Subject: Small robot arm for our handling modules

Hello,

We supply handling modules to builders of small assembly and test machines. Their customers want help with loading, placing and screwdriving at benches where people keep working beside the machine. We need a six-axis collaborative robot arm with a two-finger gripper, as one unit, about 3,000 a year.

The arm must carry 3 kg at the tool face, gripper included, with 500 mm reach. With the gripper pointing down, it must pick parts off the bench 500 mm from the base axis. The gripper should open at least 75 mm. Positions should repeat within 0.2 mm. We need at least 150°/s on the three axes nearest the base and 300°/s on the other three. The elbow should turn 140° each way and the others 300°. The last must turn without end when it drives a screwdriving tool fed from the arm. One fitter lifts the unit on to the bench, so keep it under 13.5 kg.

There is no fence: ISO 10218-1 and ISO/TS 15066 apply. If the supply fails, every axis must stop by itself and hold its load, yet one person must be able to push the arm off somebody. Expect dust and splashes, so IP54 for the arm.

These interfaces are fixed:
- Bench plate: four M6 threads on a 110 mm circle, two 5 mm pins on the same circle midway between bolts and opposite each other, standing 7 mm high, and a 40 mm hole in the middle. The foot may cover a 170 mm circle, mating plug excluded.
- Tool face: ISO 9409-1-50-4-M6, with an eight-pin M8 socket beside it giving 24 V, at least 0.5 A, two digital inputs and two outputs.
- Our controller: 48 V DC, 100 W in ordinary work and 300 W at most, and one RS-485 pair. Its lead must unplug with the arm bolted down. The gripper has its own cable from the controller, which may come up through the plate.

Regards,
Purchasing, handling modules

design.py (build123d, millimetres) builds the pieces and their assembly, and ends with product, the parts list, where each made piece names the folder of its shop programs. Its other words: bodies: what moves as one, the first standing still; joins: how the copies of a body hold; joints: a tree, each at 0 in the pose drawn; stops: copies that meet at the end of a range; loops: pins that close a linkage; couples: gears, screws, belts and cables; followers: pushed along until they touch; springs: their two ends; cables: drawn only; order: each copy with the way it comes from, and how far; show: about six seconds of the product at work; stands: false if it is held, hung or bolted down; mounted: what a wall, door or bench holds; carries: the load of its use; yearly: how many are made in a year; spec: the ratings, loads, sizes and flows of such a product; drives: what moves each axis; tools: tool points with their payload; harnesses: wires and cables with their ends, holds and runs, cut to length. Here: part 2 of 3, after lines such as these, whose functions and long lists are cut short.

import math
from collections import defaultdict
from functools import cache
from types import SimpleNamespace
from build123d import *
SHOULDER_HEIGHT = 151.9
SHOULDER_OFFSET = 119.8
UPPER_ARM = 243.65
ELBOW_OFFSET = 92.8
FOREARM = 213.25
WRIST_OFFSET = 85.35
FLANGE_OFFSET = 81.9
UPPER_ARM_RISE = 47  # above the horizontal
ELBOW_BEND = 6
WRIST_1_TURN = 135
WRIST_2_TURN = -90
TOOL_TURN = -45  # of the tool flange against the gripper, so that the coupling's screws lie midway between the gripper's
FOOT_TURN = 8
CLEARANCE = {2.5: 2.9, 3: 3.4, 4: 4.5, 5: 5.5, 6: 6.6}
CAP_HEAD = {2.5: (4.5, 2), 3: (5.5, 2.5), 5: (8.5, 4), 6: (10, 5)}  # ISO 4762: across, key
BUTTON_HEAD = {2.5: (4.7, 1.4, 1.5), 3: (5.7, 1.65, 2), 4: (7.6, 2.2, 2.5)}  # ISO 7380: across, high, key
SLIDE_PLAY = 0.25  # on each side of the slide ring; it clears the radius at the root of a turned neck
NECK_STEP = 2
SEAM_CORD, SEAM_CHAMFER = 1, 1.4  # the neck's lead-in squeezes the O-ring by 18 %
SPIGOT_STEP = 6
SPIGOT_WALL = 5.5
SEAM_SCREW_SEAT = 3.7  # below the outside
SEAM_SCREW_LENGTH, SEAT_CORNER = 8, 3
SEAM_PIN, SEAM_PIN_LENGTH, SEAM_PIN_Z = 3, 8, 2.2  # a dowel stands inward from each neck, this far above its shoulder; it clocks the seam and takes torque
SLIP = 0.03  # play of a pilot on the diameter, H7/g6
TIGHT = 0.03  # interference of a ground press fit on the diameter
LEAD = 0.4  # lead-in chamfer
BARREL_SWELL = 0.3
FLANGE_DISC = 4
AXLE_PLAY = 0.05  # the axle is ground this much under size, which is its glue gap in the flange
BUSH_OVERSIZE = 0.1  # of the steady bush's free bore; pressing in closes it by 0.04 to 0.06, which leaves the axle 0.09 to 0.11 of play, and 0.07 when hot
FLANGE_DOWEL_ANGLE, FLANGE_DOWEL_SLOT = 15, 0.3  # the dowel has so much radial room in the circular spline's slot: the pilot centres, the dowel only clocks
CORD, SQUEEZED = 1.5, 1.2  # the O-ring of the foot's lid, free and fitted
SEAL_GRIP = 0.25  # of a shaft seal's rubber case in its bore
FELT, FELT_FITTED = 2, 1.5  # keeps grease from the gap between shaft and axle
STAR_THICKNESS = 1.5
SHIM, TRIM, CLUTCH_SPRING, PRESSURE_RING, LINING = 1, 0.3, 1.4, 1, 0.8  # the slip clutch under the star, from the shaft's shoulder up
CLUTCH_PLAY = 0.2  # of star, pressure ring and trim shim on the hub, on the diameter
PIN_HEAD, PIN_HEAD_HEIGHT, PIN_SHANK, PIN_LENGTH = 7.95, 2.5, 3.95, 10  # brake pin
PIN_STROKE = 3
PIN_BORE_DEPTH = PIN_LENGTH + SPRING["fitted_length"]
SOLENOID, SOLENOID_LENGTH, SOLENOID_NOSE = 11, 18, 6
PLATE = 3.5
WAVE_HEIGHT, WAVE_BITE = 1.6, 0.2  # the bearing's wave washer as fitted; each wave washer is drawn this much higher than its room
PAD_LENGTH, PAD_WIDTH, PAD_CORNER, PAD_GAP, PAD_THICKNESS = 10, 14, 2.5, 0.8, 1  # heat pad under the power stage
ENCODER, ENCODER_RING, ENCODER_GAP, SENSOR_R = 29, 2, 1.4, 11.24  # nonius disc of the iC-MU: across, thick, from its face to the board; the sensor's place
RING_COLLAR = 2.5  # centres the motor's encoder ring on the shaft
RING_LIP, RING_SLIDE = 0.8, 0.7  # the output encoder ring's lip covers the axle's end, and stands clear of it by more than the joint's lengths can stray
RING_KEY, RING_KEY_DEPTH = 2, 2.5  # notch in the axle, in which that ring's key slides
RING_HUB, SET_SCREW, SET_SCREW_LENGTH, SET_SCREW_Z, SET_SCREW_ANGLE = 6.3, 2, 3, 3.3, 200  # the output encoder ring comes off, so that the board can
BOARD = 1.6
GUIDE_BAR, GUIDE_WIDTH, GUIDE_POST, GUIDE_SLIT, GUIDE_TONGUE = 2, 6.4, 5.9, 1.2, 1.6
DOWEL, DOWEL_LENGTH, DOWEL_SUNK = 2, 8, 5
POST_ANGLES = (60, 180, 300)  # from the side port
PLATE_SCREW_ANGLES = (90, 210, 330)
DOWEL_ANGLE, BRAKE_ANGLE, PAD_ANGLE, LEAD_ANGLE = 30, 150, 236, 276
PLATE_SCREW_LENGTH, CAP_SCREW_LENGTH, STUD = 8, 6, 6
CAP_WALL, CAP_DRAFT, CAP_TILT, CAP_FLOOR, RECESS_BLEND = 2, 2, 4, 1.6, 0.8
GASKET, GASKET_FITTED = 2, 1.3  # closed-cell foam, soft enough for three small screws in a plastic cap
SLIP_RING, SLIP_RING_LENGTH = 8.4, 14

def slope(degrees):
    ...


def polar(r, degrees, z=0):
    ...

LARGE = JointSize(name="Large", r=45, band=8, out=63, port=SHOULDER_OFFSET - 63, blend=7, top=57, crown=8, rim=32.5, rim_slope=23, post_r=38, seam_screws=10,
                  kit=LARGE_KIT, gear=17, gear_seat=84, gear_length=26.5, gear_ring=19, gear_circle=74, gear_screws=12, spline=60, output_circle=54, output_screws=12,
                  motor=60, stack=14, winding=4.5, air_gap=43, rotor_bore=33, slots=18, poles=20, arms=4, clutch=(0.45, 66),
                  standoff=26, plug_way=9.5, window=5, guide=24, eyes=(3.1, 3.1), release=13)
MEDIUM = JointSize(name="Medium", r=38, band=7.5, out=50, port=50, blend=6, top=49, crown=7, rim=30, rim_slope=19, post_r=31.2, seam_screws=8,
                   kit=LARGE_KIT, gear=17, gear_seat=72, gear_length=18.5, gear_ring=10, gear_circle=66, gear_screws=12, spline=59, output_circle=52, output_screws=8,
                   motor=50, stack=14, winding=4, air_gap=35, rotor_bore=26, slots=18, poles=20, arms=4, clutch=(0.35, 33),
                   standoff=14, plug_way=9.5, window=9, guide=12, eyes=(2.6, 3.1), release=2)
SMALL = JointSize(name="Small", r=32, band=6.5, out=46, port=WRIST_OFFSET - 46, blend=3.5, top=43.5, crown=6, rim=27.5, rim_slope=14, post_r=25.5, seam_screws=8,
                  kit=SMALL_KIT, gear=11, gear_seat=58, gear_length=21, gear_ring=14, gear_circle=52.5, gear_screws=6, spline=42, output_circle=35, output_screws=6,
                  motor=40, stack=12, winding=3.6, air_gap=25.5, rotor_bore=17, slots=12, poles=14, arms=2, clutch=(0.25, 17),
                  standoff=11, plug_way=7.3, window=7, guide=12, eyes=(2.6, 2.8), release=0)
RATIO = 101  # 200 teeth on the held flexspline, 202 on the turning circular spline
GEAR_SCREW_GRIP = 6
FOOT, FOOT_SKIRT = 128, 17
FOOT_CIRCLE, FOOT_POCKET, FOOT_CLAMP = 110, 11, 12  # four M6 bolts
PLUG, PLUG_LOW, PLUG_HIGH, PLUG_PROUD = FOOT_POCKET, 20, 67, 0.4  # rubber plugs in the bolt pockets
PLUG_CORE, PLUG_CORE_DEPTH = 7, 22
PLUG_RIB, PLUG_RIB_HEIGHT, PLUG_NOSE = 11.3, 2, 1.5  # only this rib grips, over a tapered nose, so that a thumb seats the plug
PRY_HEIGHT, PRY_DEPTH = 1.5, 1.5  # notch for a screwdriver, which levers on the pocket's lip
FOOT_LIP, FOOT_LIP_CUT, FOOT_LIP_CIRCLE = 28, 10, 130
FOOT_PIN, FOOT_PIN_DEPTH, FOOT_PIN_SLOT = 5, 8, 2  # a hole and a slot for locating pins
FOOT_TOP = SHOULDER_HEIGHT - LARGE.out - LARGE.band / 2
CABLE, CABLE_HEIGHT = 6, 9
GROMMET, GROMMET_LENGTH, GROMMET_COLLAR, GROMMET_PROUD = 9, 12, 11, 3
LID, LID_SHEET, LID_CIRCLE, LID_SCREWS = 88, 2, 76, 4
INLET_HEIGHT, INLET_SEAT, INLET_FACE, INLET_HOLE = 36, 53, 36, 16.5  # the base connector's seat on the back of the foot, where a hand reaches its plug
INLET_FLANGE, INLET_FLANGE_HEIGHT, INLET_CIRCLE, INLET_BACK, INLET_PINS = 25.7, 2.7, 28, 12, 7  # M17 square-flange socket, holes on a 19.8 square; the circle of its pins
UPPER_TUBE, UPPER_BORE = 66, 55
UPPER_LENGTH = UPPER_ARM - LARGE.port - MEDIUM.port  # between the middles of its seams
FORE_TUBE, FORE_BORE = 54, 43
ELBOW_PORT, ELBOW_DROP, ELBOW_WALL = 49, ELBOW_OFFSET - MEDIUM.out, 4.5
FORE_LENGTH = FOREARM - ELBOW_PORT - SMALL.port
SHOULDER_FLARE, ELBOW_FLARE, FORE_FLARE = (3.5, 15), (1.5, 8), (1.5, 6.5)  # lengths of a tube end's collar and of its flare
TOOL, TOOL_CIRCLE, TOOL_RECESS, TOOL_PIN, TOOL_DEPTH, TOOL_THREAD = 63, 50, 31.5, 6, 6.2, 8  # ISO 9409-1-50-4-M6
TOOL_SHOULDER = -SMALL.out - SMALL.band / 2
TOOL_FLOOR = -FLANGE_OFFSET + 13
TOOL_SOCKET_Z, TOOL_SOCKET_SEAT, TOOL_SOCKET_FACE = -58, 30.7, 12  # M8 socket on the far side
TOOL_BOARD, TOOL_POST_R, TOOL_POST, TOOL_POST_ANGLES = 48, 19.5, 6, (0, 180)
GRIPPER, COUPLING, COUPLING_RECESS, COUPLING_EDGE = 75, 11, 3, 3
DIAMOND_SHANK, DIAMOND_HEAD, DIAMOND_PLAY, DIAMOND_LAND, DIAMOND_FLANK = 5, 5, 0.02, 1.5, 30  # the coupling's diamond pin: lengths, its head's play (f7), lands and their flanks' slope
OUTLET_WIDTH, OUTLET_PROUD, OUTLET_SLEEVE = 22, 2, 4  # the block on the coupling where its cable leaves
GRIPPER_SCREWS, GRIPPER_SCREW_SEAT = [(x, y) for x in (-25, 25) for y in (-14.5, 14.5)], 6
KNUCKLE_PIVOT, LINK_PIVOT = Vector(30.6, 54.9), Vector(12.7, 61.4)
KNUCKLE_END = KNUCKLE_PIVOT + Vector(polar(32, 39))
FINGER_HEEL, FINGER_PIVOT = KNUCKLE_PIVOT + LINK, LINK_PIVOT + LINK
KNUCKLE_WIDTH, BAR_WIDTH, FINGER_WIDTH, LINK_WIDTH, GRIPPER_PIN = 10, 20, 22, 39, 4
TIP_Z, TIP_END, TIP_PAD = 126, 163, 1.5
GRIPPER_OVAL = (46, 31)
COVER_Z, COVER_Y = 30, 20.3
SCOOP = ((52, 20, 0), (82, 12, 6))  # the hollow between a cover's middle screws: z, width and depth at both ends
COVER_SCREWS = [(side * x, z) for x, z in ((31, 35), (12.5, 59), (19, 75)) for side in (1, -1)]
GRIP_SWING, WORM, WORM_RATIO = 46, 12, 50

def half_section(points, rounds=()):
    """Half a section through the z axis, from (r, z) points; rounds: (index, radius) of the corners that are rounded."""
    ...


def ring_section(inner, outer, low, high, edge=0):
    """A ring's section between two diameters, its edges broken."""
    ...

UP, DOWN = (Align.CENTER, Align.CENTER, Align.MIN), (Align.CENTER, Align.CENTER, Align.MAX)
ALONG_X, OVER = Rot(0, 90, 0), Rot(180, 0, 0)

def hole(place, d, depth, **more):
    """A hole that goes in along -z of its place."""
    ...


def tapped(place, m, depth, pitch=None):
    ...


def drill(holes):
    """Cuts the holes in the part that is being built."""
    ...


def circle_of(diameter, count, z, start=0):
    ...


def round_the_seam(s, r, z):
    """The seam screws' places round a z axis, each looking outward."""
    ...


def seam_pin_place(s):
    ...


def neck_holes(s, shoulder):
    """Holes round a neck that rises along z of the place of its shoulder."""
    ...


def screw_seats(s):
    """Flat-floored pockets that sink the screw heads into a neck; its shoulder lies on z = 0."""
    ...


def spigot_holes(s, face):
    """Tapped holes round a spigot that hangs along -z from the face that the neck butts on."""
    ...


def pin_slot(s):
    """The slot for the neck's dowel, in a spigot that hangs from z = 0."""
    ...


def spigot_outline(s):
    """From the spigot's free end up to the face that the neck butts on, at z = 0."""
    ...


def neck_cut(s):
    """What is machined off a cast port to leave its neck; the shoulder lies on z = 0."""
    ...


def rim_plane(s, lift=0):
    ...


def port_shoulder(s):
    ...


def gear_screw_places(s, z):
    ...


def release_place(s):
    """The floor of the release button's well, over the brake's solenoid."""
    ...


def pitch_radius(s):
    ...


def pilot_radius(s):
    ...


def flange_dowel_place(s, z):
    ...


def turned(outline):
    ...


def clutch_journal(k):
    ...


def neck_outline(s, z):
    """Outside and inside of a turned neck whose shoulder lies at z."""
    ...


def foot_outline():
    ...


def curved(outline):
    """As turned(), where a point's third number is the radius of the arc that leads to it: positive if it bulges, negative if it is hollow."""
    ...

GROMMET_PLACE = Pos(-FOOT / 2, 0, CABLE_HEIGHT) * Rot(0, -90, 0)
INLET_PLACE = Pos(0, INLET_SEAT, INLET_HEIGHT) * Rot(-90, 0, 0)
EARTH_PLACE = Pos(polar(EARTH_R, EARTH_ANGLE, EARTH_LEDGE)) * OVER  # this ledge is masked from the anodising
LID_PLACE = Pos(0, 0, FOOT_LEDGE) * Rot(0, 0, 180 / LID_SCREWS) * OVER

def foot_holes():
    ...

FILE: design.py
def make_foot():
    with BuildPart() as foot:
        revolve(curved(foot_outline()), Axis.Z)
        with Locations(circle_of(FOOT_CIRCLE, 4, FOOT_CLAMP, 45)):
            Cylinder(FOOT_POCKET / 2, FOOT_TOP, align=UP, mode=Mode.SUBTRACT)
            Cylinder(CLEARANCE[6] / 2, FOOT_CLAMP, align=DOWN, mode=Mode.SUBTRACT)
        with Locations(circle_of(FOOT_LIP_CIRCLE, 4, FOOT_LIP, 45)):  # takes the knife edge off each pocket's lower lip
            Cylinder(FOOT_LIP_CUT / 2, FOOT_TOP, align=UP, mode=Mode.SUBTRACT)
        add(Pos(0, 0, FOOT_TOP) * screw_seats(LARGE), mode=Mode.SUBTRACT)
        with BuildSketch():
            with Locations((0, -FOOT_CIRCLE / 2)):
                SlotCenterToCenter(FOOT_PIN_SLOT, FOOT_PIN, rotation=90)
        extrude(amount=FOOT_PIN_DEPTH, mode=Mode.SUBTRACT)
        with Locations(INLET_PLACE):
            Cylinder(INLET_FACE / 2, FOOT / 2 - INLET_SEAT, align=UP, mode=Mode.SUBTRACT)
        drill([*foot_holes(), hole(Pos(0, FOOT_CIRCLE / 2, 0) * OVER, FOOT_PIN, FOOT_PIN_DEPTH + 2)])
    return foot.part


def plug_skin():
    (low_r, low, _), (top_r, top) = foot_outline()[0][3:5]
    r, rib, length = PLUG / 2, PLUG_RIB / 2, PLUG_HIGH - PLUG_LOW
    with BuildPart() as skin:
        with Locations((-FOOT_CIRCLE / 2, 0, 0)):
            Cone(low_r + (low_r - top_r) * (low - PLUG_LOW) / (top - low) + PLUG_PROUD, top_r + PLUG_PROUD, top - PLUG_LOW, rotation=(0, 0, 180), align=UP)
        revolve(half_section([(0, 0), (r - 0.5, 0), (rib, PLUG_NOSE), (rib, PLUG_NOSE + PLUG_RIB_HEIGHT), (r, PLUG_NOSE + PLUG_RIB_HEIGHT + 0.5), (r, length), (0, length)]),
                Axis.Z, mode=Mode.INTERSECT)
    return skin.part


def pry_notch(length=PLUG):
    with BuildPart() as notch:
        with BuildSketch(Plane.YZ.offset(PLUG / 2 - PRY_DEPTH)):
            with Locations((0, FOOT_LIP - PLUG_LOW + PRY_HEIGHT / 2)):
                Rectangle(PLUG, PRY_HEIGHT)
        extrude(amount=length, taper=-1)
    return notch.part


def plug_room():
    with BuildPart() as room:
        Cone(PLUG_CORE / 2, 1, PLUG_CORE_DEPTH, align=UP)
    return room.part


def make_pocket_plug():
    """Shuts a bolt pocket; its face follows the foot's cone."""
    with BuildPart() as plug:
        add(plug_skin())
        add(plug_room(), mode=Mode.SUBTRACT)
        add(pry_notch(), mode=Mode.SUBTRACT)
    return plug.part


def make_foot_lid():
    """Shuts the arm from below"""
    with BuildPart() as lid:
        with BuildSketch():
            Circle(LID / 2)
            with PolarLocations(LID_CIRCLE / 2, LID_SCREWS):
                Circle(CLEARANCE[4] / 2, mode=Mode.SUBTRACT)
        extrude(amount=LID_SHEET)
    return lid.part


def tube_end(s, tube, land, flare):
    """Spigot, collar and hollow flare of a tube, upward from the middle of its seam."""
    face, r, drop = s.neck - s.band / 2, s.r - BARREL_SWELL, s.r - BARREL_SWELL - 1 - tube / 2
    collar = face + land
    return [*[(x, face + z) for x, z in spigot_outline(s)], (r, face), (r, collar), (r - 1, collar + 2, 2.5),
            (tube / 2, collar + 2 + flare, -(flare ** 2 + drop ** 2) / (2 * drop))]


def other_end(points, length):
    """The same end at the far seam, in rising order."""
    arcs = [(), *[p[2:] for p in points[:0:-1]]]
    return [(p[0], length - p[1], *arc) for p, arc in zip(points[::-1], arcs)]


def tube_faces(first, second, length):
    """The size of each of a tube's two seams, and the face that its neck butts on."""
    return (first, Pos(0, 0, first.neck - first.band / 2)), (second, Pos(0, 0, length - second.neck + second.band / 2) * OVER)


def tube_holes(first, second, length):
    return [h for s, face in tube_faces(first, second, length) for h in spigot_holes(s, face)]


def upper_tube_outline():
    outside = [*tube_end(LARGE, UPPER_TUBE, *SHOULDER_FLARE), *other_end(tube_end(MEDIUM, UPPER_TUBE, *ELBOW_FLARE), UPPER_LENGTH)]
    low, high, wide, narrow, bore = outside[0][1], outside[-1][1], LARGE.spigot_r - SPIGOT_WALL, MEDIUM.spigot_r - SPIGOT_WALL, UPPER_BORE / 2
    return outside, [(wide + LEAD, low), (wide, low + LEAD), (wide, low + 12), (bore, low + 22), (bore, high - 18), (narrow, high - 11), (narrow, high - LEAD), (narrow + LEAD, high)]


def make_upper_arm_tube():
    with BuildPart() as tube:
        revolve(curved(upper_tube_outline()), Axis.Z)
        add([face * pin_slot(s) for s, face in tube_faces(LARGE, MEDIUM, UPPER_LENGTH)], mode=Mode.SUBTRACT)
        drill(tube_holes(LARGE, MEDIUM, UPPER_LENGTH))
    return tube.part


def forearm_tube_outline():
    end = tube_end(SMALL, FORE_TUBE, *FORE_FLARE)
    outside = [*end, *other_end(end, FORE_LENGTH)]
    low, high, bore = outside[0][1], outside[-1][1], FORE_BORE / 2
    return outside, [(bore + LEAD, low), (bore, low + LEAD), (bore, high - LEAD), (bore + LEAD, high)]


def make_forearm_tube():
    with BuildPart() as tube:
        revolve(curved(forearm_tube_outline()), Axis.Z)
        add([face * pin_slot(s) for s, face in tube_faces(SMALL, SMALL, FORE_LENGTH)], mode=Mode.SUBTRACT)
        drill(tube_holes(SMALL, SMALL, FORE_LENGTH))
    return tube.part


ELBOW_RADIUS = ELBOW_DROP - MEDIUM.band / 2  # of the bend's middle line
ELBOW_NECKS = ((MEDIUM, Pos(0, 0, -ELBOW_RADIUS) * OVER), (SMALL, Pos(ELBOW_PORT - SMALL.band / 2, 0, 0) * ALONG_X))
ELBOW_STOCK, CORE_PRINT = 1.2, 20
# Sections of the bend, from the elbow joint to the forearm: the inner and the outer edge (x, z), and half the width across
ELBOW_ROWS = [((37.7, -ELBOW_RADIUS), (-37.7, -ELBOW_RADIUS), 37.7), ((38, -37.1), (-35.8, -19), 37.2), ((38.8, -35.4), (-29.6, -0.4), 36.2),
              ((40.1, -33.9), (-17.4, 15.6), 34.8), ((41.7, -32.7), (0.6, 26), 33.3), ((43.7, -32), (22.6, 30.6), 32.2),
              ((ELBOW_PORT - SMALL.band / 2, -31.7), (ELBOW_PORT - SMALL.band / 2, 31.7), 31.7)]


def elbow_bend(walls):
    with BuildPart() as bend:
        for (inner, outer, half), wall in zip(ELBOW_ROWS, walls):
            a, b = Vector(inner[0], 0, inner[1]), Vector(outer[0], 0, outer[1])
            with BuildSketch(Plane((a + b) / 2, x_dir=a - b, z_dir=(a - b).cross(Vector(0, 1, 0)))):
                with BuildLine():
                    Spline([(((a - b).length / 2 - wall) * x, (half - wall) * y) for x, y, _ in (polar(1, t) for t in range(0, 360, 15))], periodic=True)
                make_face()
        loft()
    return bend.part


@cache
def elbow_skin():
    with BuildPart() as skin:
        add(elbow_bend([0] * len(ELBOW_ROWS)))
        for s, shoulder in ELBOW_NECKS:
            with Locations(shoulder):
                Cylinder(s.r - NECK_STEP + ELBOW_STOCK, s.neck + ELBOW_STOCK, align=UP)
    return skin.part


@cache
def elbow_core():
    """The sand core, with a print through each neck."""
    end = SPIGOT_STEP - BARREL_SWELL + 0.4
    with BuildPart() as core:
        add(elbow_bend([end, ELBOW_WALL + 0.6, ELBOW_WALL, ELBOW_WALL, ELBOW_WALL, ELBOW_WALL + 0.6, end]))
        for s, shoulder in ELBOW_NECKS:
            with Locations(shoulder):
                Cylinder(s.spigot_r - ELBOW_STOCK, s.neck + CORE_PRINT, align=UP)
    return core.part


def elbow_holes():
    return [h for s, shoulder in ELBOW_NECKS for h in neck_holes(s, shoulder)]


def make_elbow():
    with BuildPart() as elbow:
        add(elbow_skin())
        add(elbow_core(), mode=Mode.SUBTRACT)
        for s, shoulder in ELBOW_NECKS:
            add(shoulder * neck_cut(s), mode=Mode.SUBTRACT)
            add(shoulder * screw_seats(s), mode=Mode.SUBTRACT)
        drill(elbow_holes())
    return elbow.part


def tool_flange_outline():
    face, r, recess = -FLANGE_OFFSET, (TOOL - SLIP) / 2, TOOL_RECESS / 2
    outer, inner = neck_outline(SMALL, TOOL_SHOULDER)
    return ([(r - 0.8, face), (r, face + 0.8), (r, TOOL_SHOULDER), *outer],
            [(recess + 0.5, face), (recess, face + 0.5), (recess, face + TOOL_DEPTH), (0, face + TOOL_DEPTH), (0, TOOL_FLOOR), (SMALL.spigot_r, TOOL_FLOOR), *inner])


TOOL_SOCKET_PLACE = Pos(0, -TOOL_SOCKET_SEAT, TOOL_SOCKET_Z) * Rot(90, 0, 0)


def tool_flange_holes():
    return [*[tapped(p * OVER, 6, TOOL_THREAD) for p in circle_of(TOOL_CIRCLE, 4, -FLANGE_OFFSET, 45)],
            hole(Pos(0, -TOOL_CIRCLE / 2, -FLANGE_OFFSET) * OVER, TOOL_PIN, TOOL_DEPTH + 2.5, ream=True),
            *[tapped(Pos(polar(TOOL_POST_R, a, TOOL_FLOOR)), 2.5, 7) for a in TOOL_POST_ANGLES],
            tapped(TOOL_SOCKET_PLACE, 8, 6.5, 0.5), *neck_holes(SMALL, Pos(0, 0, TOOL_SHOULDER))]


def make_tool_flange():
    with BuildPart() as flange:
        revolve(turned(tool_flange_outline()), Axis.Z)
        add(Pos(0, 0, TOOL_SHOULDER) * screw_seats(SMALL), mode=Mode.SUBTRACT)
        with Locations(TOOL_SOCKET_PLACE):
            Cylinder(TOOL_SOCKET_FACE / 2, 2, align=UP, mode=Mode.SUBTRACT)
        drill(tool_flange_holes())
    return flange.part


def make_tool_board():
    with BuildPart() as board:
        with BuildSketch():
            Circle(TOOL_BOARD / 2)
            with Locations([polar(TOOL_POST_R, a) for a in TOOL_POST_ANGLES]):
                Circle(1.35, mode=Mode.SUBTRACT)
        extrude(amount=BOARD)
    return board.part


# ================================================================ bought: fasteners, bearings and seals
def make_cap_screw(m, length):
    head, key = CAP_HEAD[m]
    r, tip = m / 2, 0.12 * m
    with BuildPart() as screw:
        revolve(half_section([(0, -length), (r - tip, -length), (r, tip - length), (r, 0), (head / 2, 0), (head / 2, 0.9 * m), (head / 2 - 0.1 * m, m), (0, m)]), Axis.Z)
        with BuildSketch(Plane.XY.offset(m)):
            RegularPolygon(key / 2, 6, major_radius=False)
        extrude(amount=-0.55 * m, mode=Mode.SUBTRACT)
    return screw.part


def make_button_screw(m, length):
    head, high, key = BUTTON_HEAD[m]
    r, tip = m / 2, 0.12 * m
    with BuildPart() as screw:
        revolve(curved(([(r - tip, -length), (r, tip - length), (r, 0), (head / 2, 0), (head / 2, 0.15 * high), (0.65 * key, high, 0.6 * head)], [(0, -length), (0, high)])), Axis.Z)
        with BuildSketch(Plane.XY.offset(high)):
            RegularPolygon(key / 2, 6, major_radius=False)
        extrude(amount=-0.65 * high, mode=Mode.SUBTRACT)
    return screw.part


def make_set_screw():
    r, tip = SET_SCREW / 2, 0.12 * SET_SCREW
    with BuildPart() as screw:
        revolve(half_section([(0, -SET_SCREW_LENGTH), (r - tip, -SET_SCREW_LENGTH), (r, tip - SET_SCREW_LENGTH), (r, 0), (0, 0)]), Axis.Z)
        with BuildSketch():
            RegularPolygon(0.45, 6, major_radius=False)
        extrude(amount=-1.2, mode=Mode.SUBTRACT)
    return screw.part


def make_dowel(d, length):
    r, edge = d / 2, d / 10
    with BuildPart() as dowel:
        revolve(half_section([(0, 0), (r - edge, 0), (r, edge), (r, length - edge), (r - edge, length), (0, length)]), Axis.Z)
    return dowel.part


def make_diamond_pin():
    """The round shank, above z = 0, is pressed into the coupling. The head bears in the tool flange on two lands, which lie on the pitch circle:
    the flange's rim centres the coupling, and the pin only clocks it"""
    r, head, edge = TOOL_PIN / 2, (TOOL_PIN - DIAMOND_PLAY) / 2, TOOL_PIN / 10
    land = Vector(math.sqrt(head ** 2 - DIAMOND_LAND ** 2 / 4), DIAMOND_LAND / 2)
    tip = land.X + land.Y / slope(DIAMOND_FLANK)
    with BuildPart() as pin:
        revolve(half_section([(0, -DIAMOND_HEAD), (head - edge, -DIAMOND_HEAD), (head, edge - DIAMOND_HEAD), (head, 0), (0, 0)]), Axis.Z)
        with BuildSketch():
            Polygon((tip, 0), (0, tip * slope(DIAMOND_FLANK)), (-tip, 0), (0, -tip * slope(DIAMOND_FLANK)), align=None)
        extrude(amount=-DIAMOND_HEAD, mode=Mode.INTERSECT)
        revolve(half_section([(0, 0), (r, 0), (r, DIAMOND_SHANK - edge), (r - edge, DIAMOND_SHANK), (0, DIAMOND_SHANK)]), Axis.Z)
    return pin.part


def standoff_depth(m, length):
    return min(length - 1.5, 2 * m)


def make_standoff(m, length):
    with BuildPart() as standoff:
        with BuildSketch():
            RegularPolygon((m + 2.5) / 2, 6, major_radius=False, rotation=30)
        extrude(amount=length)
        Cylinder(m / 2, STUD, align=DOWN)
        with Locations((0, 0, length)):
            Cylinder(m / 2, standoff_depth(m, length), align=DOWN, mode=Mode.SUBTRACT)
    return standoff.part


def make_bearing_inner(k):
    with BuildPart() as ring:
        revolve(ring_section(k.shaft, k.bearing[3], 0, k.bearing[2], 0.3), Axis.Z)
    return ring.part


def make_bearing_outer(k):
    with BuildPart() as ring:
        revolve(ring_section(k.bearing[3] + 0.4, k.bearing[1], 0, k.bearing[2], 0.3), Axis.Z)
    return ring.part


def make_wave_washer(bore, outside, sheet, fitted):
    wave = (fitted + WAVE_BITE - sheet) / 2
    rims = [Edge.make_spline([polar(d / 2, a, wave + wave * math.cos(math.radians(3 * a))) for a in range(0, 360, 10)], periodic=True) for d in (bore, outside)]
    with BuildPart() as washer:
        extrude(Face.make_surface_from_curves(*rims), amount=sheet, dir=(0, 0, 1))
    return washer.part


def bearing_wave(k):
    return k.wave[0], k.bearing[1] - 0.4, k.wave[1], WAVE_HEIGHT


def clutch_wave(s):
    return clutch_journal(s.kit) + 0.6, s.kit.shim - 0.4, s.clutch[0], CLUTCH_SPRING


def make_shim(k):
    with BuildPart() as shim:
        revolve(ring_section(k.shaft + 0.1, k.shim, 0, SHIM), Axis.Z)
    return shim.part


def make_trim_shim(k):
    with BuildPart() as shim:
        revolve(ring_section(clutch_journal(k) + CLUTCH_PLAY, k.shim, 0, TRIM), Axis.Z)
    return shim.part


def make_lining(k):
    with BuildPart() as lining:
        revolve(ring_section(clutch_journal(k) + 2 * CLUTCH_PLAY, k.lining, 0, LINING), Axis.Z)
    return lining.part


def make_steady_bush(k):
    """Drawn free, before it is pressed in."""
    with BuildPart() as bush:
        revolve(ring_section(k.axle + BUSH_OVERSIZE, k.bush[0] + 2 * TIGHT, 0, k.bush[1], 0.3), Axis.Z)
    return bush.part


def make_lip_seal(shaft, outer, width):
    """Its open side, which faces the grease, lies on z = 0."""
    lip, r = shaft / 2 - 0.1, (outer + SEAL_GRIP) / 2
    with BuildPart() as seal:
        revolve(half_section([(r, 0), (r, width), (lip + 0.8, width), (lip, 0.8), (lip + 0.5, 0.3), (lip + 1.2, 0.8), (lip + 1.5, width - 1), (r - 1, width - 1), (r - 1, 0)]), Axis.Z)
    return seal.part


def make_o_ring(bore, cord=CORD):
    with BuildPart() as ring:
        Torus((bore + cord) / 2, cord / 2)
    return ring.part


def make_felt_washer(k):
    with BuildPart() as washer:
        revolve(ring_section(k.axle - 0.5, k.cam - 0.5, 0, FELT), Axis.Z)
    return washer.part


# ================================================================ bought: reducer, motor, solenoid, encoder rings, slip ring
def make_reducer_flexspline(s):
    """The hat: its brim is screwed to the housing, its thin tube carries the teeth."""
    r, z = pitch_radius(s), s.seat_z
    with BuildPart() as hat:
        revolve(half_section([(s.brim_r, z), (s.gear_r - LEAD, z), (s.gear_r - SLIP / 2, z - LEAD), (s.gear_r - SLIP / 2, z - 2.5), (s.brim_r, z - 2.5), (s.brim_r, z - 1.1), (r - 0.1, z - 1.1),
                              (r - 0.1, s.cam_z), (r - 0.6, s.cam_z), (r - 0.6, z - 0.6), (s.brim_r, z - 0.6)]), Axis.Z)
        drill([hole(p, CLEARANCE[s.m], 5) for p in gear_screw_places(s, z)])
    return hat.part


def make_reducer_bearing_ring(s):
    """Outer ring of the crossed roller bearing."""
    r, outer, high, low = s.race_r + 0.1, s.gear_r - SLIP / 2, s.seat_z - 2.5, s.seat_z - s.gear_ring
    race = s.race_z
    with BuildPart() as ring:
        revolve(half_section([(r, high), (outer, high), (outer, low), (r, low), (r, race - 1.4), (r + 1.4, race), (r, race + 1.4)]), Axis.Z)
        drill([hole(p, CLEARANCE[s.m], s.gear_ring) for p in gear_screw_places(s, high)])
    return ring.part


def make_reducer_circular_spline(s):
    """The output: the toothed ring on the inner ring of the crossed roller bearing. Its outside is hardened and plunge-ground for the output seal's lip."""
    r, teeth, pilot, high, low = s.race_r - 0.1, pitch_radius(s) + 0.1, pilot_radius(s), s.seat_z - 3, s.output_z
    race, step = s.race_z, low + 7
    with BuildPart() as spline:
        revolve(half_section([(teeth + 1, high), (r, high), (r, race + 1.4), (r - 1.4, race), (r, race - 1.4), (r, step), (s.spline / 2, step), (s.spline / 2, low + 1),
                              (s.spline / 2 - LEAD, low), (pilot + LEAD, low), (pilot, low + LEAD), (pilot, low + 2), (teeth, low + 2), (teeth, low + 8), (teeth + 1, low + 8)]), Axis.Z)
        drill([hole(p * OVER, s.m, 6, flat=True) for p in circle_of(s.output_circle, s.output_screws, low)])
        with BuildSketch(flange_dowel_place(s, low)):
            SlotCenterToCenter(FLANGE_DOWEL_SLOT, DOWEL + SLIP, rotation=FLANGE_DOWEL_ANGLE)
        extrude(amount=DOWEL_SUNK, mode=Mode.SUBTRACT)
    return spline.part


def make_reducer_wave_generator(s):
    r = pitch_radius(s) - 0.7
    with BuildPart() as cam:
        with BuildSketch(Plane.XY.offset(s.cam_z)):
            Ellipse(r, r - 0.4)
        extrude(amount=6)
        with Locations((0, 0, s.cam_z)):
            Cylinder(s.kit.shaft / 2 + 2.5, s.cam_top - s.cam_z, align=UP)
        with Locations((0, 0, s.cam_top)):
            CounterSinkHole(s.kit.cam / 2, s.kit.cam / 2 + 0.15, counter_sink_angle=90)
        drill([hole(p * OVER, 2.5, 5, flat=True) for p in circle_of(s.kit.shaft + 4, 2, s.cam_z)])  # for a puller
    return cam.part


def make_stator_stack(s):
    with BuildPart() as stack:
        revolve(ring_section(s.air_gap, s.motor, 0, s.stack, 0.2), Axis.Z)
        extrude(stator_slots(s), amount=s.stack, mode=Mode.SUBTRACT)
    return stack.part


def stator_slots(s):
    inner, outer = s.air_gap / 2 + 1, s.motor / 2 - 2.4
    with BuildSketch() as slots:
        with PolarLocations((inner + outer) / 2, s.slots):
            Rectangle(outer - inner, 3.4)
    return slots.sketch


def make_stator_windings(s):
    with BuildPart() as windings:
        extrude(stator_slots(s), amount=s.stack)
        for low in (-s.winding, s.stack):
            revolve(ring_section(s.air_gap + 0.8, s.motor - 3.8, low, low + s.winding), Axis.Z)
    return windings.part


def make_rotor(s):
    r = s.air_gap / 2 - 0.5
    with BuildPart() as rotor:
        with BuildSketch():
            Circle(r)
            with PolarLocations(r, s.poles):  # gaps between the magnets
                Rectangle(3.6, 0.8, mode=Mode.SUBTRACT)
        extrude(amount=s.stack)
        with Locations(OVER):
            CounterSinkHole(s.rotor_bore / 2, s.rotor_bore / 2 + 0.2, counter_sink_angle=90)
    return rotor.part


def make_solenoid():
    """Tubular, with a threaded nose; its shoulder lies on z = 0."""
    r, nose, top = SOLENOID / 2, SOLENOID_NOSE / 2, SOLENOID_LENGTH
    with BuildPart() as body:
        revolve(half_section([(1.05, 0.3 - PLATE), (nose, 0.3 - PLATE), (nose, 0), (r, 0), (r, top - 0.5), (r - 0.5, top), (1.05, top), (1.05, 13 + PIN_STROKE),
                              (2.3, 13 + PIN_STROKE), (2.3, 5), (1.05, 5)]), Axis.Z)
    return body.part


def make_solenoid_plunger(release):
    """Drawn pushed out. On the larger joints it ends in a button, by which the cap's release button frees the brake."""
    top = SOLENOID_LENGTH
    end = [(1, top + release - 1.5), (2.2, top + release - 1.5), (2.2, top + release), (0, top + release)] if release else [(1, top - 0.5), (0, top - 0.5)]
    with BuildPart() as plunger:
        revolve(half_section([(0, -PLATE - PIN_STROKE), (1, -PLATE - PIN_STROKE), (1, 5), (2.2, 5), (2.2, 13), (1, 13), *end]), Axis.Z)
    return plunger.part


def make_motor_encoder_ring(k):
    """Lies on the shaft's end, at z = 0, and shuts the steady bush in."""
    bore, seat, collar, low = k.bore / 2, (k.shaft - 1) / 2, k.shaft / 2 + 0.5, 0.2 - RING_COLLAR
    with BuildPart() as ring:
        revolve(half_section([(bore, 0), (seat, 0), (seat, low + 0.3), (seat + 0.3, low), (collar, low), (collar, 0), (ENCODER / 2, 0), (ENCODER / 2, ENCODER_RING), (bore, ENCODER_RING)]), Axis.Z)
    return ring.part


def set_screw_place(k):
    return Pos((k.axle - AXLE_PLAY) / 2 + SET_SCREW_LENGTH, 0, SET_SCREW_Z) * ALONG_X


def make_output_encoder_ring(k):
    """Slides down the axle on to a 0.4 feeler strip laid on the sensor, and is locked there by its set screw; its key gives the joint's zero."""
    r, bore, hub, lip = (k.axle - AXLE_PLAY + SLIP) / 2, k.axle_bore / 2, k.axle / 2 + SET_SCREW_LENGTH - 0.1, RING_HUB - RING_LIP
    with BuildPart() as ring:
        revolve(half_section([(r + 0.3, 0), (ENCODER / 2, 0), (ENCODER / 2, ENCODER_RING), (hub, ENCODER_RING), (hub, RING_HUB), (bore, RING_HUB), (bore, lip), (r, lip), (r, 0.3)],
                             [(5, 0.5)]), Axis.Z)
        with Locations((-bore - 1, 0, lip)):
            Box(2, RING_KEY - SLIP, RING_KEY_DEPTH - 0.1, align=DOWN)
        drill([hole(set_screw_place(k), SET_SCREW, SET_SCREW_LENGTH + 1, flat=True)])
    return ring.part


def make_slip_ring_case():
    """Hangs in the axle by its flange, which is bonded on the output encoder ring, at z = 0."""
    r = SLIP_RING / 2
    with BuildPart() as case:
        revolve(half_section([(0, -SLIP_RING_LENGTH), (r, -SLIP_RING_LENGTH), (r, 0), (r + 2.5, 0), (r + 2.5, 0.6), (1.55, 0.6), (1.55, -1), (2.1, -1), (2.1, 2 - SLIP_RING_LENGTH), (0, 2 - SLIP_RING_LENGTH)]), Axis.Z)
    return case.part


SLIP_RING_Z = SMALL.axle_top + RING_SLIDE + RING_LIP
SLIP_RING_STUB = SMALL.board_top + SMALL.guide - SLIP_RING_Z


def make_slip_ring_core():
    """Its tab lies in the slit of the cable guide, which keeps it from turning."""
    r = SMALL.eyes[0] / 2 - 0.1
    with BuildPart() as core:
        revolve(half_section([(0, 2.1 - SLIP_RING_LENGTH), (2.05, 2.1 - SLIP_RING_LENGTH), (2.05, -1.1), (r, -1.1), (r, SLIP_RING_STUB), (0, SLIP_RING_STUB)]), Axis.Z)
        with Locations((0, 0, SLIP_RING_STUB)):
            Box(GUIDE_WIDTH / 2, GUIDE_SLIT - 0.2, GUIDE_BAR, align=(Align.MAX, Align.CENTER, Align.MAX))
    return core.part


def make_foot_grommet():
    """Goes over its cable by a slit, and is pushed in from outside; the hole squeezes it on to the cable."""
    bore, r, collar = CABLE / 2, GROMMET / 2 + 0.15, GROMMET_COLLAR / 2
    with BuildPart() as grommet:
        revolve(half_section([(bore, -GROMMET_LENGTH), (r - 0.6, -GROMMET_LENGTH), (r, 2 - GROMMET_LENGTH), (r, 0), (collar, 0), (collar, GROMMET_PROUD), (bore, GROMMET_PROUD)], [(5, 1)]), Axis.Z)
    return grommet.part


def make_base_connector():
    """M17 x 1, six pins round an earth pin, keyed so that only the control box's cable fits; its gasket lies on z = 0"""
    with BuildPart() as connector:
        revolve(half_section([(0, -INLET_BACK), (8, -INLET_BACK), (8, 10), (8.5, 10), (8.5, 20), (8, 20.5), (7, 20.5), (7, 10), (0, 10)]), Axis.Z)
        with BuildSketch():
            RectangleRounded(INLET_FLANGE, INLET_FLANGE, 2.9)
            with PolarLocations(INLET_CIRCLE / 2, 4, 45):
                Circle(CLEARANCE[3] / 2, mode=Mode.SUBTRACT)
        extrude(amount=INLET_FLANGE_HEIGHT)
        with Locations((0, 0, 10), *circle_of(INLET_PINS, 6, 10)):
            Cylinder(0.5, 7, align=UP)
    return connector.part


def make_tool_socket():
    """M8, eight pins, IEC 61076-2-104."""
    with BuildPart() as socket:
        revolve(half_section([(0, -5), (4, -5), (4, 9), (2.8, 9), (2.8, 3), (0, 3)]), Axis.Z)
        with BuildSketch():
            RegularPolygon(5, 6, major_radius=False)
        extrude(amount=2.5)
        with Locations([(0, 0, 3), *[polar(1.8, 360 * i / 7, 3) for i in range(7)]]):
            Cylinder(0.3, 4.5, align=UP)
    return socket.part


def make_earth_washer():
    with BuildPart() as washer:
        revolve(ring_section(4.3, 9, 0, 0.8), Axis.Z)
    return washer.part


# ================================================================ bought: the gripper and its coupling
COUPLING_SCREWS = circle_of(TOOL_CIRCLE, 4, 4, 45 - TOOL_TURN)
COUPLING_PIN = Rot(0, 0, -TOOL_TURN) * Pos(0, -TOOL_CIRCLE / 2, 0)


def make_gripper_coupling():
    r = GRIPPER / 2
    with BuildPart() as coupling:
        revolve(half_section([(0, 0), (TOOL / 2, 0), (TOOL / 2, LEAD - COUPLING_RECESS), (TOOL / 2 + LEAD, -COUPLING_RECESS), (r, -COUPLING_RECESS), (r, COUPLING - LEAD),
                              (r - LEAD, COUPLING), (0, COUPLING)], [(4, COUPLING_EDGE)]), Axis.Z)
        with BuildSketch(Plane.YZ.offset(-r - OUTLET_PROUD)):
            with Locations((0, COUPLING / 2)):
                RectangleRounded(OUTLET_WIDTH, COUPLING - 1, 2)
        extrude(amount=OUTLET_PROUD + 3)
        with Locations(Pos(-r - OUTLET_PROUD, 0, COUPLING / 2) * Rot(0, -90, 0)):
            Cone(4.5, 3.5, OUTLET_SLEEVE, align=UP)
        with Locations(COUPLING_SCREWS):
            Cylinder(5.3, COUPLING, align=UP, mode=Mode.SUBTRACT)
            Hole(CLEARANCE[6] / 2)
        drill([hole(COUPLING_PIN * OVER, TOOL_PIN - 0.02, 6, flat=True), *[hole(Pos(x, y, COUPLING), 5, 8, flat=True) for x, y in GRIPPER_SCREWS]])
    return coupling.part

@cache
def gripper_skin():
    half = [(38, 0), (38, 24), (36, 33), (40, 53), (37, 61), (24, 78), (19, 81)]
    with BuildPart() as skin:
        for z, (a, b) in ((22, (GRIPPER / 2 + 0.01, GRIPPER / 2)), (COVER_Z, GRIPPER_OVAL)):
            with BuildSketch(Plane.XY.offset(z)):
                Ellipse(a, b)
        loft()
        extrude(skin.faces().sort_by(Axis.Z)[-1], amount=55)
        extrude(skin.faces().sort_by(Axis.Z)[0], amount=22)
        with BuildSketch(Plane.XZ):
            Polygon(*half, *[(-x, z) for x, z in half[::-1]], align=None)
        extrude(amount=GRIPPER, both=True, mode=Mode.INTERSECT)
        drill([h for p in cover_screw_places() for h in (hole(p * Pos(0, 0, 8), 5.2, 8, flat=True), hole(p, 2.5, 4.5, flat=True))])
    return skin.part


def cover_screw_places():
    a, b = GRIPPER_OVAL
    return [Rot(0, 0, turn) * Pos(x, 1.8 - b * math.sqrt(1 - (x / a) ** 2), z) * Rot(90, 0, 0) for turn in (0, 180) for x, z in COVER_SCREWS]


def make_gripper_body():
    with BuildPart() as body:
        add(gripper_skin())
        for turn in (0, 180):
            with Locations(Rot(0, 0, turn)):
                for y0, y1, x, z in ((COVER_Y, 40, -50, COVER_Z), (FINGER_WIDTH / 2, 40, -50, 53), (-40, 40, 19, 63), (-40, 40, 0, 76)):  # for covers and links
                    with Locations((x, y0, z)):
                        Box(100, y1 - y0, 60, align=Align.MIN, mode=Mode.SUBTRACT)
        with BuildSketch(Plane.XZ):  # for the knuckles and their worm sectors
            Polygon((0, 33), (24, 33), (32, 44), (50, 44), (50, 73.5), (0, 73.5), align=None)
            mirror(about=Plane.YZ)
        extrude(amount=KNUCKLE_WIDTH / 2 + 0.2, both=True, mode=Mode.SUBTRACT)
        revolve(half_section([(0, 25), (3.05, 25), (3.05, 42), (WORM / 2 + 0.4, 42), (WORM / 2 + 0.4, 68), (0, 68)]), Axis.Z, mode=Mode.SUBTRACT)
        extrude(pin_holes(KNUCKLE_PIVOT, LINK_PIVOT, *[Vector(-p.X, p.Y) for p in (KNUCKLE_PIVOT, LINK_PIVOT)], play=0), amount=COVER_Y, both=True, mode=Mode.SUBTRACT)
        with Locations([(x, y, GRIPPER_SCREW_SEAT) for x, y in GRIPPER_SCREWS]):
            Cylinder(4.5, 80, align=UP, mode=Mode.SUBTRACT)
            Cylinder(CLEARANCE[5] / 2, GRIPPER_SCREW_SEAT, align=DOWN, mode=Mode.SUBTRACT)
    return body.part


def make_gripper_cover():
    with BuildPart() as cover:
        add(gripper_skin())
        split(bisect_by=Plane.XZ.offset(COVER_Y))
        split(bisect_by=Plane.XY.offset(COVER_Z + 0.2))
        for z, width, depth in SCOOP:
            with BuildSketch(Plane.XY.offset(z)):
                with Locations((0, depth - GRIPPER_OVAL[1])):
                    RectangleRounded(width, 12, 3, align=(Align.CENTER, Align.MAX))
        loft(mode=Mode.SUBTRACT)
    return cover.part


def pin_holes(*points, play=0.06):
    with BuildSketch(Plane.XZ) as holes:
        with Locations(*points):
            Circle((GRIPPER_PIN + play) / 2)
    return holes.sketch


def bar(a, b, width):
    with BuildSketch(Plane.XZ) as outline:
        SlotCenterPoint((a + b) / 2, b, width)
    return outline.sketch


def eyes(r, *points):
    with BuildSketch(Plane.XZ) as outline:
        with Locations(*points):
            Circle(r)
    return outline.sketch


def make_gripper_knuckle():
    reach = KNUCKLE_PIVOT.X - WORM / 2 - 0.2
    with BuildPart() as knuckle:
        with BuildSketch(Plane.XZ):  # worm sector
            with BuildLine():
                rim = CenterArc(KNUCKLE_PIVOT, reach, 178, GRIP_SWING + 4)
                Polyline(rim @ 1, KNUCKLE_PIVOT, rim @ 0)
            make_face()
        extrude(amount=KNUCKLE_WIDTH / 2, both=True)
        extrude(bar(KNUCKLE_PIVOT, KNUCKLE_END, 14), amount=KNUCKLE_WIDTH / 2, both=True)
        extrude(pin_holes(KNUCKLE_PIVOT, KNUCKLE_END), amount=LINK_WIDTH, both=True, mode=Mode.SUBTRACT)
    return knuckle.part


def make_gripper_outer_bar():
    with BuildPart() as outer:
        extrude(bar(KNUCKLE_END, FINGER_HEEL, 12), amount=BAR_WIDTH / 2, both=True)
        extrude(eyes(12, KNUCKLE_END, FINGER_HEEL), amount=KNUCKLE_WIDTH / 2 + 0.1, both=True, mode=Mode.SUBTRACT)
        extrude(pin_holes(KNUCKLE_END, FINGER_HEEL, play=0), amount=LINK_WIDTH, both=True, mode=Mode.SUBTRACT)
    return outer.part


def make_gripper_inner_link():
    with BuildPart() as link:
        extrude(bar(LINK_PIVOT, FINGER_PIVOT, 12), amount=LINK_WIDTH / 2, both=True)
        extrude(eyes(19, LINK_PIVOT, FINGER_PIVOT), amount=FINGER_WIDTH / 2 + 0.2, both=True, mode=Mode.SUBTRACT)
        extrude(pin_holes(LINK_PIVOT, FINGER_PIVOT), amount=LINK_WIDTH, both=True, mode=Mode.SUBTRACT)
    return link.part


def make_gripper_finger():
    with BuildPart() as finger:
        extrude(bar(FINGER_PIVOT, FINGER_HEEL, 11), amount=KNUCKLE_WIDTH / 2, both=True)
        with BuildSketch(Plane.XZ):
            Polygon((TIP_PAD, TIP_Z), (TIP_PAD, 115), (6, 112), (14, 113), (19, 121), (19, TIP_Z), align=None)
        extrude(amount=FINGER_WIDTH / 2, both=True)
        extrude(pin_holes(FINGER_HEEL), amount=LINK_WIDTH, both=True, mode=Mode.SUBTRACT)
        extrude(pin_holes(FINGER_PIVOT, play=0), amount=LINK_WIDTH, both=True, mode=Mode.SUBTRACT)
    return finger.part


def make_gripper_fingertip():
    with BuildPart() as tip:
        with BuildSketch(Plane.XZ):
            Polygon((TIP_PAD, TIP_Z), (19, TIP_Z), (19, TIP_Z + 5), (7.5, TIP_Z + 11), (6.5, TIP_END - 2), (4.5, TIP_END), (TIP_PAD, TIP_END), align=None)
        extrude(amount=FINGER_WIDTH / 2, both=True)
    return tip.part


def make_gripper_pad():
    with BuildPart() as pad:
        with Locations((TIP_PAD, 0, TIP_Z)):
            Box(TIP_PAD - 0.2, FINGER_WIDTH, TIP_END - TIP_Z, align=(Align.MAX, Align.CENTER, Align.MIN))
    return pad.part


def make_gripper_worm():
    with BuildPart() as worm:
        revolve(half_section([(0, 25.1), (3, 25.1), (3, 42.2), (WORM / 2, 42.2), (WORM / 2, 67.8), (0, 67.8)]), Axis.Z)
    return worm.part


# ================================================================ the chain of joints
TO_NEXT_WRIST = Rot(0, -90, 0)
FOOT_FRAME = Rot(0, 0, FOOT_TURN)
BASE = Pos(0, 0, SHOULDER_HEIGHT) * Rot(0, 0, 90)
SHOULDER = Pos(0, SHOULDER_OFFSET, SHOULDER_HEIGHT) * Rot(0, -UPPER_ARM_RISE, 0) * Rot(-90, 0, 0)
ELBOW = SHOULDER * Pos(UPPER_ARM, 0, 0) * Rot(0, 0, 180)
BEND = ELBOW * Pos(0, 0, -ELBOW_OFFSET) * Rot(0, 0, 180 - ELBOW_BEND) * OVER
WRIST_1 = BEND * Pos(FOREARM, 0, 0) * Rot(0, 0, 180)
WRIST_2 = WRIST_1 * Pos(0, 0, -WRIST_OFFSET) * Rot(0, 0, WRIST_1_TURN) * TO_NEXT_WRIST
WRIST_3 = WRIST_2 * Pos(0, 0, -WRIST_OFFSET) * Rot(0, 0, WRIST_2_TURN) * TO_NEXT_WRIST
TOOL_END = WRIST_3 * Rot(0, 0, TOOL_TURN)
TOOL_FACE = WRIST_3 * Pos(0, 0, -FLANGE_OFFSET) * Rot(0, 180, 0)
HAND = TOOL_FACE * Pos(0, 0, COUPLING)

PLACES, BODIES = defaultdict(list), defaultdict(list, foot=[])
JOINS, JOINTS, COUPLES, DRIVES, STOPS, SPRINGS, FOLLOWERS, LOOPS, ORDER = ([] for _ in range(9))


def at(frame, *point):
    return [round(v, 4) for v in (frame * Pos(*(point or (0, 0, 0)))).position]


def way(frame, *direction):
    return [round(v, 6) for v in (frame * Pos(*(direction or (0, 0, 1)))).position - frame.position]


def put(piece, place, body):
    """Places one more copy of a piece, and gives its name."""
    PLACES[piece].append(place)
    BODIES[body].append(f"{piece}-{len(PLACES[piece])}")
    return BODIES[body][-1]


def step(names, frame, travel):
    """A step of assembly along z of the frame: from above, or from below if the travel is negative."""
    return {"put": [names] if isinstance(names, str) else list(names), "from": way(frame, 0, 0, math.copysign(1, travel)), "travel": abs(travel)}


def group(name, steps, frame, travel):
    return [{"group": name, "steps": steps}, step("@" + name, frame, travel)]


def screws(kind, m, length, places, body):
    return [put(f"{kind} screw M{m}x{length}", p, body) for p in places]


def seam_pin(s, shoulder, host, body):
    """The step that presses a neck's dowel in, to just under the slide ring."""
    place = shoulder * seam_pin_place(s)
    pin = put("Seam dowel", place * Pos(0, 0, -SEAM_PIN_LENGTH - 0.2), body)
    JOINS.append([pin, host, "press"])
    return step(pin, place, 12)


def joint(name, s, frame, case, output, neck, zero=None, reach=360, carried=False):
    """Lays out one servo joint. case, output: the links of its housing and its flange; neck: the shoulder of the neck that the flange goes into;
    zero: its angle as drawn, by the controller's count; carried: the housing is the link that moves."""
    k, size, rotor, catch, plunger = s.kit, s.name, f"{name} rotor", f"{name} brake pin", f"{name} plunger"
    along = Vector(way(frame.inverse() * neck, 1, 0, 0))
    turning = frame * Rot(0, 0, math.degrees(math.atan2(along.Y, along.X)))
    level = lambda z: frame * Pos(0, 0, z)
    spot = lambda r, angle, z: frame * Pos(polar(r, angle, z)) * Rot(0, 0, angle)
    brake = lambda z: spot(s.pin_r, BRAKE_ANGLE, z)
    plate_top = s.plate_z + PLATE

    housing = put(f"{size} housing", frame, case)
    stator = [put(f"{size} stator {part}", level(s.stator_z), case) for part in ("stack", "windings")]
    seal = put(f"{k.name} shaft seal", level(s.seat_z - k.seal[1]), case)
    dowel = put("Plate dowel", spot(s.post_r, DOWEL_ANGLE, s.plate_z - DOWEL_SUNK), case)
    spring = put("Brake spring", brake(s.pin_z - PIN_BORE_DEPTH), case)
    pin = put("Brake pin", brake(s.pin_z), catch)
    shaft = put(f"{size} motor shaft", frame, rotor)
    magnets = put(f"{size} rotor", level(s.stator_z), rotor)
    bush = put(f"{k.name} steady bush", level(s.bush_z), rotor)
    shim = put(f"{k.name} clutch shim", level(s.shim_z), rotor)
    hub = put(f"{k.name} brake hub", level(s.shim_z + SHIM), rotor)
    trim = put(f"{k.name} trim shim", level(s.shim_z + SHIM), rotor)
    clutch_spring = put(f"{size} clutch spring", level(s.shim_z + SHIM + TRIM - WAVE_BITE / 2), rotor)
    pressure_ring = put(f"{k.name} pressure ring", level(s.star_z - LINING - PRESSURE_RING), rotor)
    linings = [put(f"{k.name} friction lining", level(z), rotor) for z in (s.star_z - LINING, s.star_z + STAR_THICKNESS)]
    star = put(f"{size} brake star", level(s.star_z), f"{name} brake star")
    bearings = [[put(f"{k.name} bearing {part} ring", level(z), body) for part, body in (("inner", rotor), ("outer", case))] for z in (s.front_z, s.rear_z)]
    wave = put(f"{k.name} wave washer", level(s.lip_z - WAVE_HEIGHT - WAVE_BITE / 2), case)
    plate = put(f"{size} heat sink plate", frame, case)
    plate_screws = screws("Cap", s.m, PLATE_SCREW_LENGTH, [spot(s.post_r, a, plate_top) for a in PLATE_SCREW_ANGLES], case)
    solenoid = [put(f"{size} solenoid", brake(plate_top), case), put(f"{size} solenoid plunger", brake(plate_top), plunger)]
    motor_ring = put(f"{k.name} motor encoder ring", level(s.ring_z), rotor)
    pad = put("Heat pad", spot(s.pad_r, PAD_ANGLE, s.board_z - (PAD_GAP + PAD_THICKNESS) / 2), case)
    guard = put(f"{k.name} lead guard", spot(s.eye_r, LEAD_ANGLE, plate_top), case)
    board = put("Last drive board" if zero is None else f"{size} drive board", level(s.board_z), case)
    standoffs = [put(f"Standoff M{s.m}x{s.standoff}", spot(s.post_r, a, s.board_top), case) for a in POST_ANGLES]
    reducer = [put(f"{size} reducer flexspline", frame, case), put(f"{size} reducer bearing ring", frame, case),
               put(f"{size} reducer circular spline", turning, output), put(f"{size} reducer wave generator", frame, rotor)]
    gear_screws = screws("Cap", s.m, s.gear_ring + GEAR_SCREW_GRIP, [frame * p * OVER for p in gear_screw_places(s, s.seat_z - s.gear_ring)], case)
    flange = put(f"{size} output flange", turning * Pos(0, 0, s.flange_z), output)
    axle = put(f"{size} axle", spot(0, SET_SCREW_ANGLE, s.axle_z), output)
    flange_dowel = put("Plate dowel", turning * flange_dowel_place(s, s.flange_z), output)
    output_seal = put(f"{size} output seal", level(s.seal_top) * OVER, case)
    flange_screws = screws("Cap", s.m, 2 * FLANGE_DISC, [turning * p * OVER for p in circle_of(s.output_circle, s.output_screws, s.flange_z)], output)
    felt = put(f"{k.name} felt washer", level(s.shaft_z - (FELT + FELT_FITTED) / 2), output)
    ring_place = spot(0, SET_SCREW_ANGLE, s.board_top + ENCODER_GAP)
    output_ring = put(f"{k.name} output encoder ring", ring_place, output)
    set_screw = put("Set screw", ring_place * set_screw_place(k), output)
    guide = put(f"{size} cable guide", level(s.board_top), case)
    guide_screw = screws("Button", s.m, s.guide + STUD, [spot(s.guide_r, 0, s.board_top + s.guide)], case)
    JOINS.extend([[stator[0], housing, "glue"], [seal, housing, "press"], [dowel, housing, "press"], [magnets, shaft, "glue"], [motor_ring, shaft, "glue"],
                  *[[c, shaft, "press"] for c in (bush, hub, bearings[0][0], bearings[1][0], reducer[3])], [axle, flange, "glue"],
                  [linings[0], pressure_ring, "glue"], [linings[1], hub, "glue"], [output_seal, housing, "press"], [flange_dowel, flange, "press"],
                  [felt, flange, "glue"], [pad, plate, "glue"],  # each has a self-adhesive face
                  [bearings[0][1], housing, "glue"]])  # retaining compound: this bearing takes the wave generator's thrust both ways
    slip_ring = []
    if zero is None:
        place = level(SLIP_RING_Z)
        slip_ring = [put("Slip ring case", place, output), put("Slip ring core", place, case)]
        JOINS.append([slip_ring[0], output_ring, "glue"])

    down, up = lambda *sets: [step(n, frame, 110) for n in sets if n], lambda *sets: [step(n, frame, -110) for n in sets]
    clutch = group(f"{name} clutch", [{"put": [hub]}, *up(linings[1], star, linings[0], pressure_ring, clutch_spring, trim)], frame, 110)
    steps = [{"put": [housing]}, seam_pin(s, frame * port_shoulder(s), housing, case), *down(stator, dowel, spring, pin), *up(seal),
             *group(f"{name} motor shaft", [{"put": [shaft]}, *down(bush, magnets, shim), *clutch, *down(bearings[1]), *up(bearings[0])], frame, 110),
             *down(wave, plate, plate_screws),
             *up(reducer),  # the shaft's bare rear end stands on an anvil while the wave generator is pressed on, so that the bearings take none of the force
             *up(gear_screws),  # tightened crosswise while the shaft is turned slowly, so that the reducer centres itself on its wave generator
             *up(output_seal), *down(solenoid, motor_ring, pad, guard, board, standoffs),
             *group(f"{name} output", [{"put": [flange]}, *down(flange_dowel, axle, felt)], frame, -110),
             *up(flange_screws), *down(output_ring), step(set_screw, ring_place * set_screw_place(k), 5), *down(slip_ring)]

    line = {"at": at(frame), "axis": way(frame)}
    JOINTS.extend([{"name": name, "type": "hinge", "on": output if carried else case, "moves": case if carried else output, **line,
                    **({} if zero is None else {"range": [-reach - zero, reach - zero]})},
                   {"name": f"{name} motor", "type": "hinge", "on": case, "moves": rotor, **line},
                   {"name": f"{name} brake slip", "type": "hinge", "on": rotor, "moves": f"{name} brake star", **line, "holds_by": [linings[0], star]},
                   *[{"name": f"{name} {part}", "type": "slide", "on": case, "moves": body, "at": at(brake(s.pin_z)), "axis": way(frame), "range": [0, PIN_STROKE]}
                     for part, body in (("solenoid", plunger), ("brake", catch))]])
    FOLLOWERS.append({"joint": f"{name} brake", "between": [pin, solenoid[1]], "toward": 1})
    COUPLES.append({"follows": f"{name} motor", "drive": name, "ratio": -RATIO if carried else RATIO, "between": [reducer[3], reducer[2]], "unit": True})
    STOPS.extend([{"joint": f"{name} brake", "at": 0, "between": [pin, housing]}, {"joint": f"{name} brake", "at": PIN_STROKE, "between": [pin, plate]}])
    SPRINGS.append({"copy": spring, "from": [case, at(brake(s.pin_z - PIN_BORE_DEPTH))], "to": [catch, at(brake(s.pin_z - PIN_LENGTH))]})
    DRIVES.extend([{"joint": name, "by": [stator[0], magnets], **RATINGS[size]["drive"], "brake": True},
                   {"joint": f"{name} solenoid", "by": solenoid, "rated": 1, "peak": 2.5, "speed": 150}])
    return SimpleNamespace(name=name, s=s, frame=frame, case=case, output=output, neck=neck, port=frame * port_shoulder(s), steps=steps, board=board,
                           guide=guide, guide_screw=guide_screw[0], windings=stator[1], solenoid=solenoid[0], slip_ring=slip_ring)


def seam(s, shoulder, body, steps):
    """Joins what the steps bring: first the O-ring, then the screws round the neck and the two rings that cover them."""
    ORDER.extend([{**steps[-1], "put": [put(f"{s.name} seam seal", shoulder * Pos(0, 0, s.neck - 0.4 * SEAM_CORD), body)]}, *steps])
    places = [shoulder * p for p in round_the_seam(s, s.r - SEAM_SCREW_SEAT, s.seam_screw)]
    ORDER.extend(step(n, p, 15) for n, p in zip(screws("Button", s.m, SEAM_SCREW_LENGTH, places, body), places))
    # The slide ring is opened at its split; the rubber ring is closed, and is stretched over the part just joined
    ORDER.extend({"put": [put(f"{s.name} {ring} ring", shoulder * Pos(0, 0, z), body)], "in_place": "opened"} for ring, z in (("slide", SLIDE_PLAY), ("seam", 0)))
    return ORDER[-1]["put"][0]


def fit_cap(j):
    """The cap's steps; on the larger joints its release button is bonded in first."""
    cap = put(f"{j.s.name} cap", j.frame, j.case)
    if not j.s.release:
        return [step(cap, j.frame, 45)]
    button = put("Release button", j.frame * release_place(j.s), j.case)
    JOINS.append([button, cap, "glue"])
    return group(f"{j.name} cap", [{"put": [cap]}, step(button, j.frame, 20)], j.frame, 45)


def close(j):
    s = j.s
    ORDER.extend([step(j.guide, j.frame, 45), step(j.guide_screw, j.frame, 45),
                  step(put(f"{s.name} cap gasket", j.frame * rim_plane(s, (GASKET_FITTED - GASKET) / 2).location, j.case), j.frame, 45),
                  *fit_cap(j),
                  step(screws("Button", s.m, CAP_SCREW_LENGTH, [j.frame * Pos(polar(s.post_r, a, s.boss_z + CAP_FLOOR)) for a in POST_ANGLES], j.case), j.frame, 20)])


# motor, winding: steady torque and the current for it. rated: no more than that torque x 101 x 0.65, nor than the reducer's mean torque; amps: the current for it.
# peak: the drive's current limit. Size 14 bears only 11 N m in the mean, and a stock unit of size 17 is wider than the elbow, which so has a short set of size 17 in a bearing made to order.
# The clutch spring presses two dry linings (friction 0.35) on the brake star, which slips at 0.62, 0.31 or 0.12 N m. Before its hub is pressed on,
# each clutch is tried on an arbor and given the trim shim that brings it within 10 %; a step of 0.05 makes 7 %.
# The gear's friction adds to the brake, so a forced joint gives way at 105, 53 or 21 N m at most (efficiency 0.65), under what its reducer bears for a moment,
# and holds 70, 35 or 14 N m at least (efficiency 0.8), over its drive's peak.
RATINGS = {"Large": {"motor": 0.65, "winding": 5.4, "amps": 5.3, "reducer": "high-torque type, mean 51 N m, peak 70 N m, momentary 143 N m", "drive": {"rated": 42, "peak": 56, "speed": 180}},
           "Medium": {"motor": 0.42, "winding": 3.6, "amps": 2.9, "reducer": "short type, mean 27 N m, peak 37 N m, momentary 71 N m", "drive": {"rated": 22, "peak": 28, "speed": 180}},
           "Small": {"motor": 0.15, "winding": 2.4, "amps": 2.2, "reducer": "mean 8.9 N m, peak 11 N m, momentary 25 N m", "drive": {"rated": 8.9, "peak": 11, "speed": 360}}}

FOOT_NECK = FOOT_FRAME * Pos(0, 0, FOOT_TOP)
ORDER.extend([{"put": [put("Foot", FOOT_FRAME, "foot")]}, seam_pin(LARGE, FOOT_NECK, "Foot-1", "foot")])
EARTH, INLET, UNDERSIDE, OUTLET = (FOOT_FRAME * p for p in (EARTH_PLACE, INLET_PLACE, LID_PLACE, GROMMET_PLACE))

J1 = joint("base", LARGE, BASE, "shoulder link", "foot", FOOT_NECK, zero=-FOOT_TURN, carried=True)
J2 = joint("shoulder", LARGE, SHOULDER, "upper arm", "shoulder link", J1.port, zero=-UPPER_ARM_RISE, carried=True)
J3 = joint("elbow", MEDIUM, ELBOW, "upper arm", "forearm", BEND * ELBOW_NECKS[0][1], zero=-ELBOW_BEND, reach=160)  # the joint alone turns 360 each way, but beyond 160 the forearm meets the shoulder
J4 = joint("wrist 1", SMALL, WRIST_1, "forearm", "first wrist link", WRIST_2 * port_shoulder(SMALL), zero=WRIST_1_TURN - 90)
J5 = joint("wrist 2", SMALL, WRIST_2, "first wrist link", "second wrist link", WRIST_3 * port_shoulder(SMALL), zero=-WRIST_2_TURN)
J6 = joint("wrist 3", SMALL, WRIST_3, "second wrist link", "tool end", TOOL_END * Pos(0, 0, TOOL_SHOULDER))
SERVOS = (J1, J2, J3, J4, J5, J6)
FORE_NECK = BEND * ELBOW_NECKS[1][1]

J1.joined = seam(LARGE, J1.neck, J1.output, group("base joint", J1.steps, BASE, 40))
ORDER.append(step(put("Base connector", INLET, "foot"), INLET, 30))
ORDER.append(step(screws("Button", 3, 8, [INLET * p for p in circle_of(INLET_CIRCLE, 4, INLET_FLANGE_HEIGHT, 45)], "foot"), INLET, 30))
ORDER.append(step(put("Earth washer", EARTH, "foot"), EARTH, 65))
ORDER.append(step(screws("Button", 4, 8, [EARTH * Pos(0, 0, 0.8)], "foot"), EARTH, 70))
ORDER.append(step(put("Lid seal", UNDERSIDE * Pos(0, 0, -SQUEEZED / 2), "foot"), UNDERSIDE, 30))
ORDER.append(step(put("Foot lid", UNDERSIDE, "foot"), UNDERSIDE, 30))
ORDER.append(step(screws("Button", 4, 8, [UNDERSIDE * p for p in circle_of(LID_CIRCLE, LID_SCREWS, LID_SHEET)], "foot"), UNDERSIDE, 30))
ORDER.append(step(put("Foot grommet", OUTLET, "foot"), OUTLET, 20))
JOINS.append(["Foot grommet-1", "Foot-1", "press"])
PLUGS = [put("Pocket plug", FOOT_FRAME * Rot(0, 0, 45 + 90 * i) * Pos(FOOT_CIRCLE / 2, 0, PLUG_LOW), "foot") for i in range(4)]
ORDER.append(step(PLUGS, FOOT_FRAME, 50))  # once the foot is bolted down
JOINS.extend([plug, "Foot-1", "press"] for plug in PLUGS)
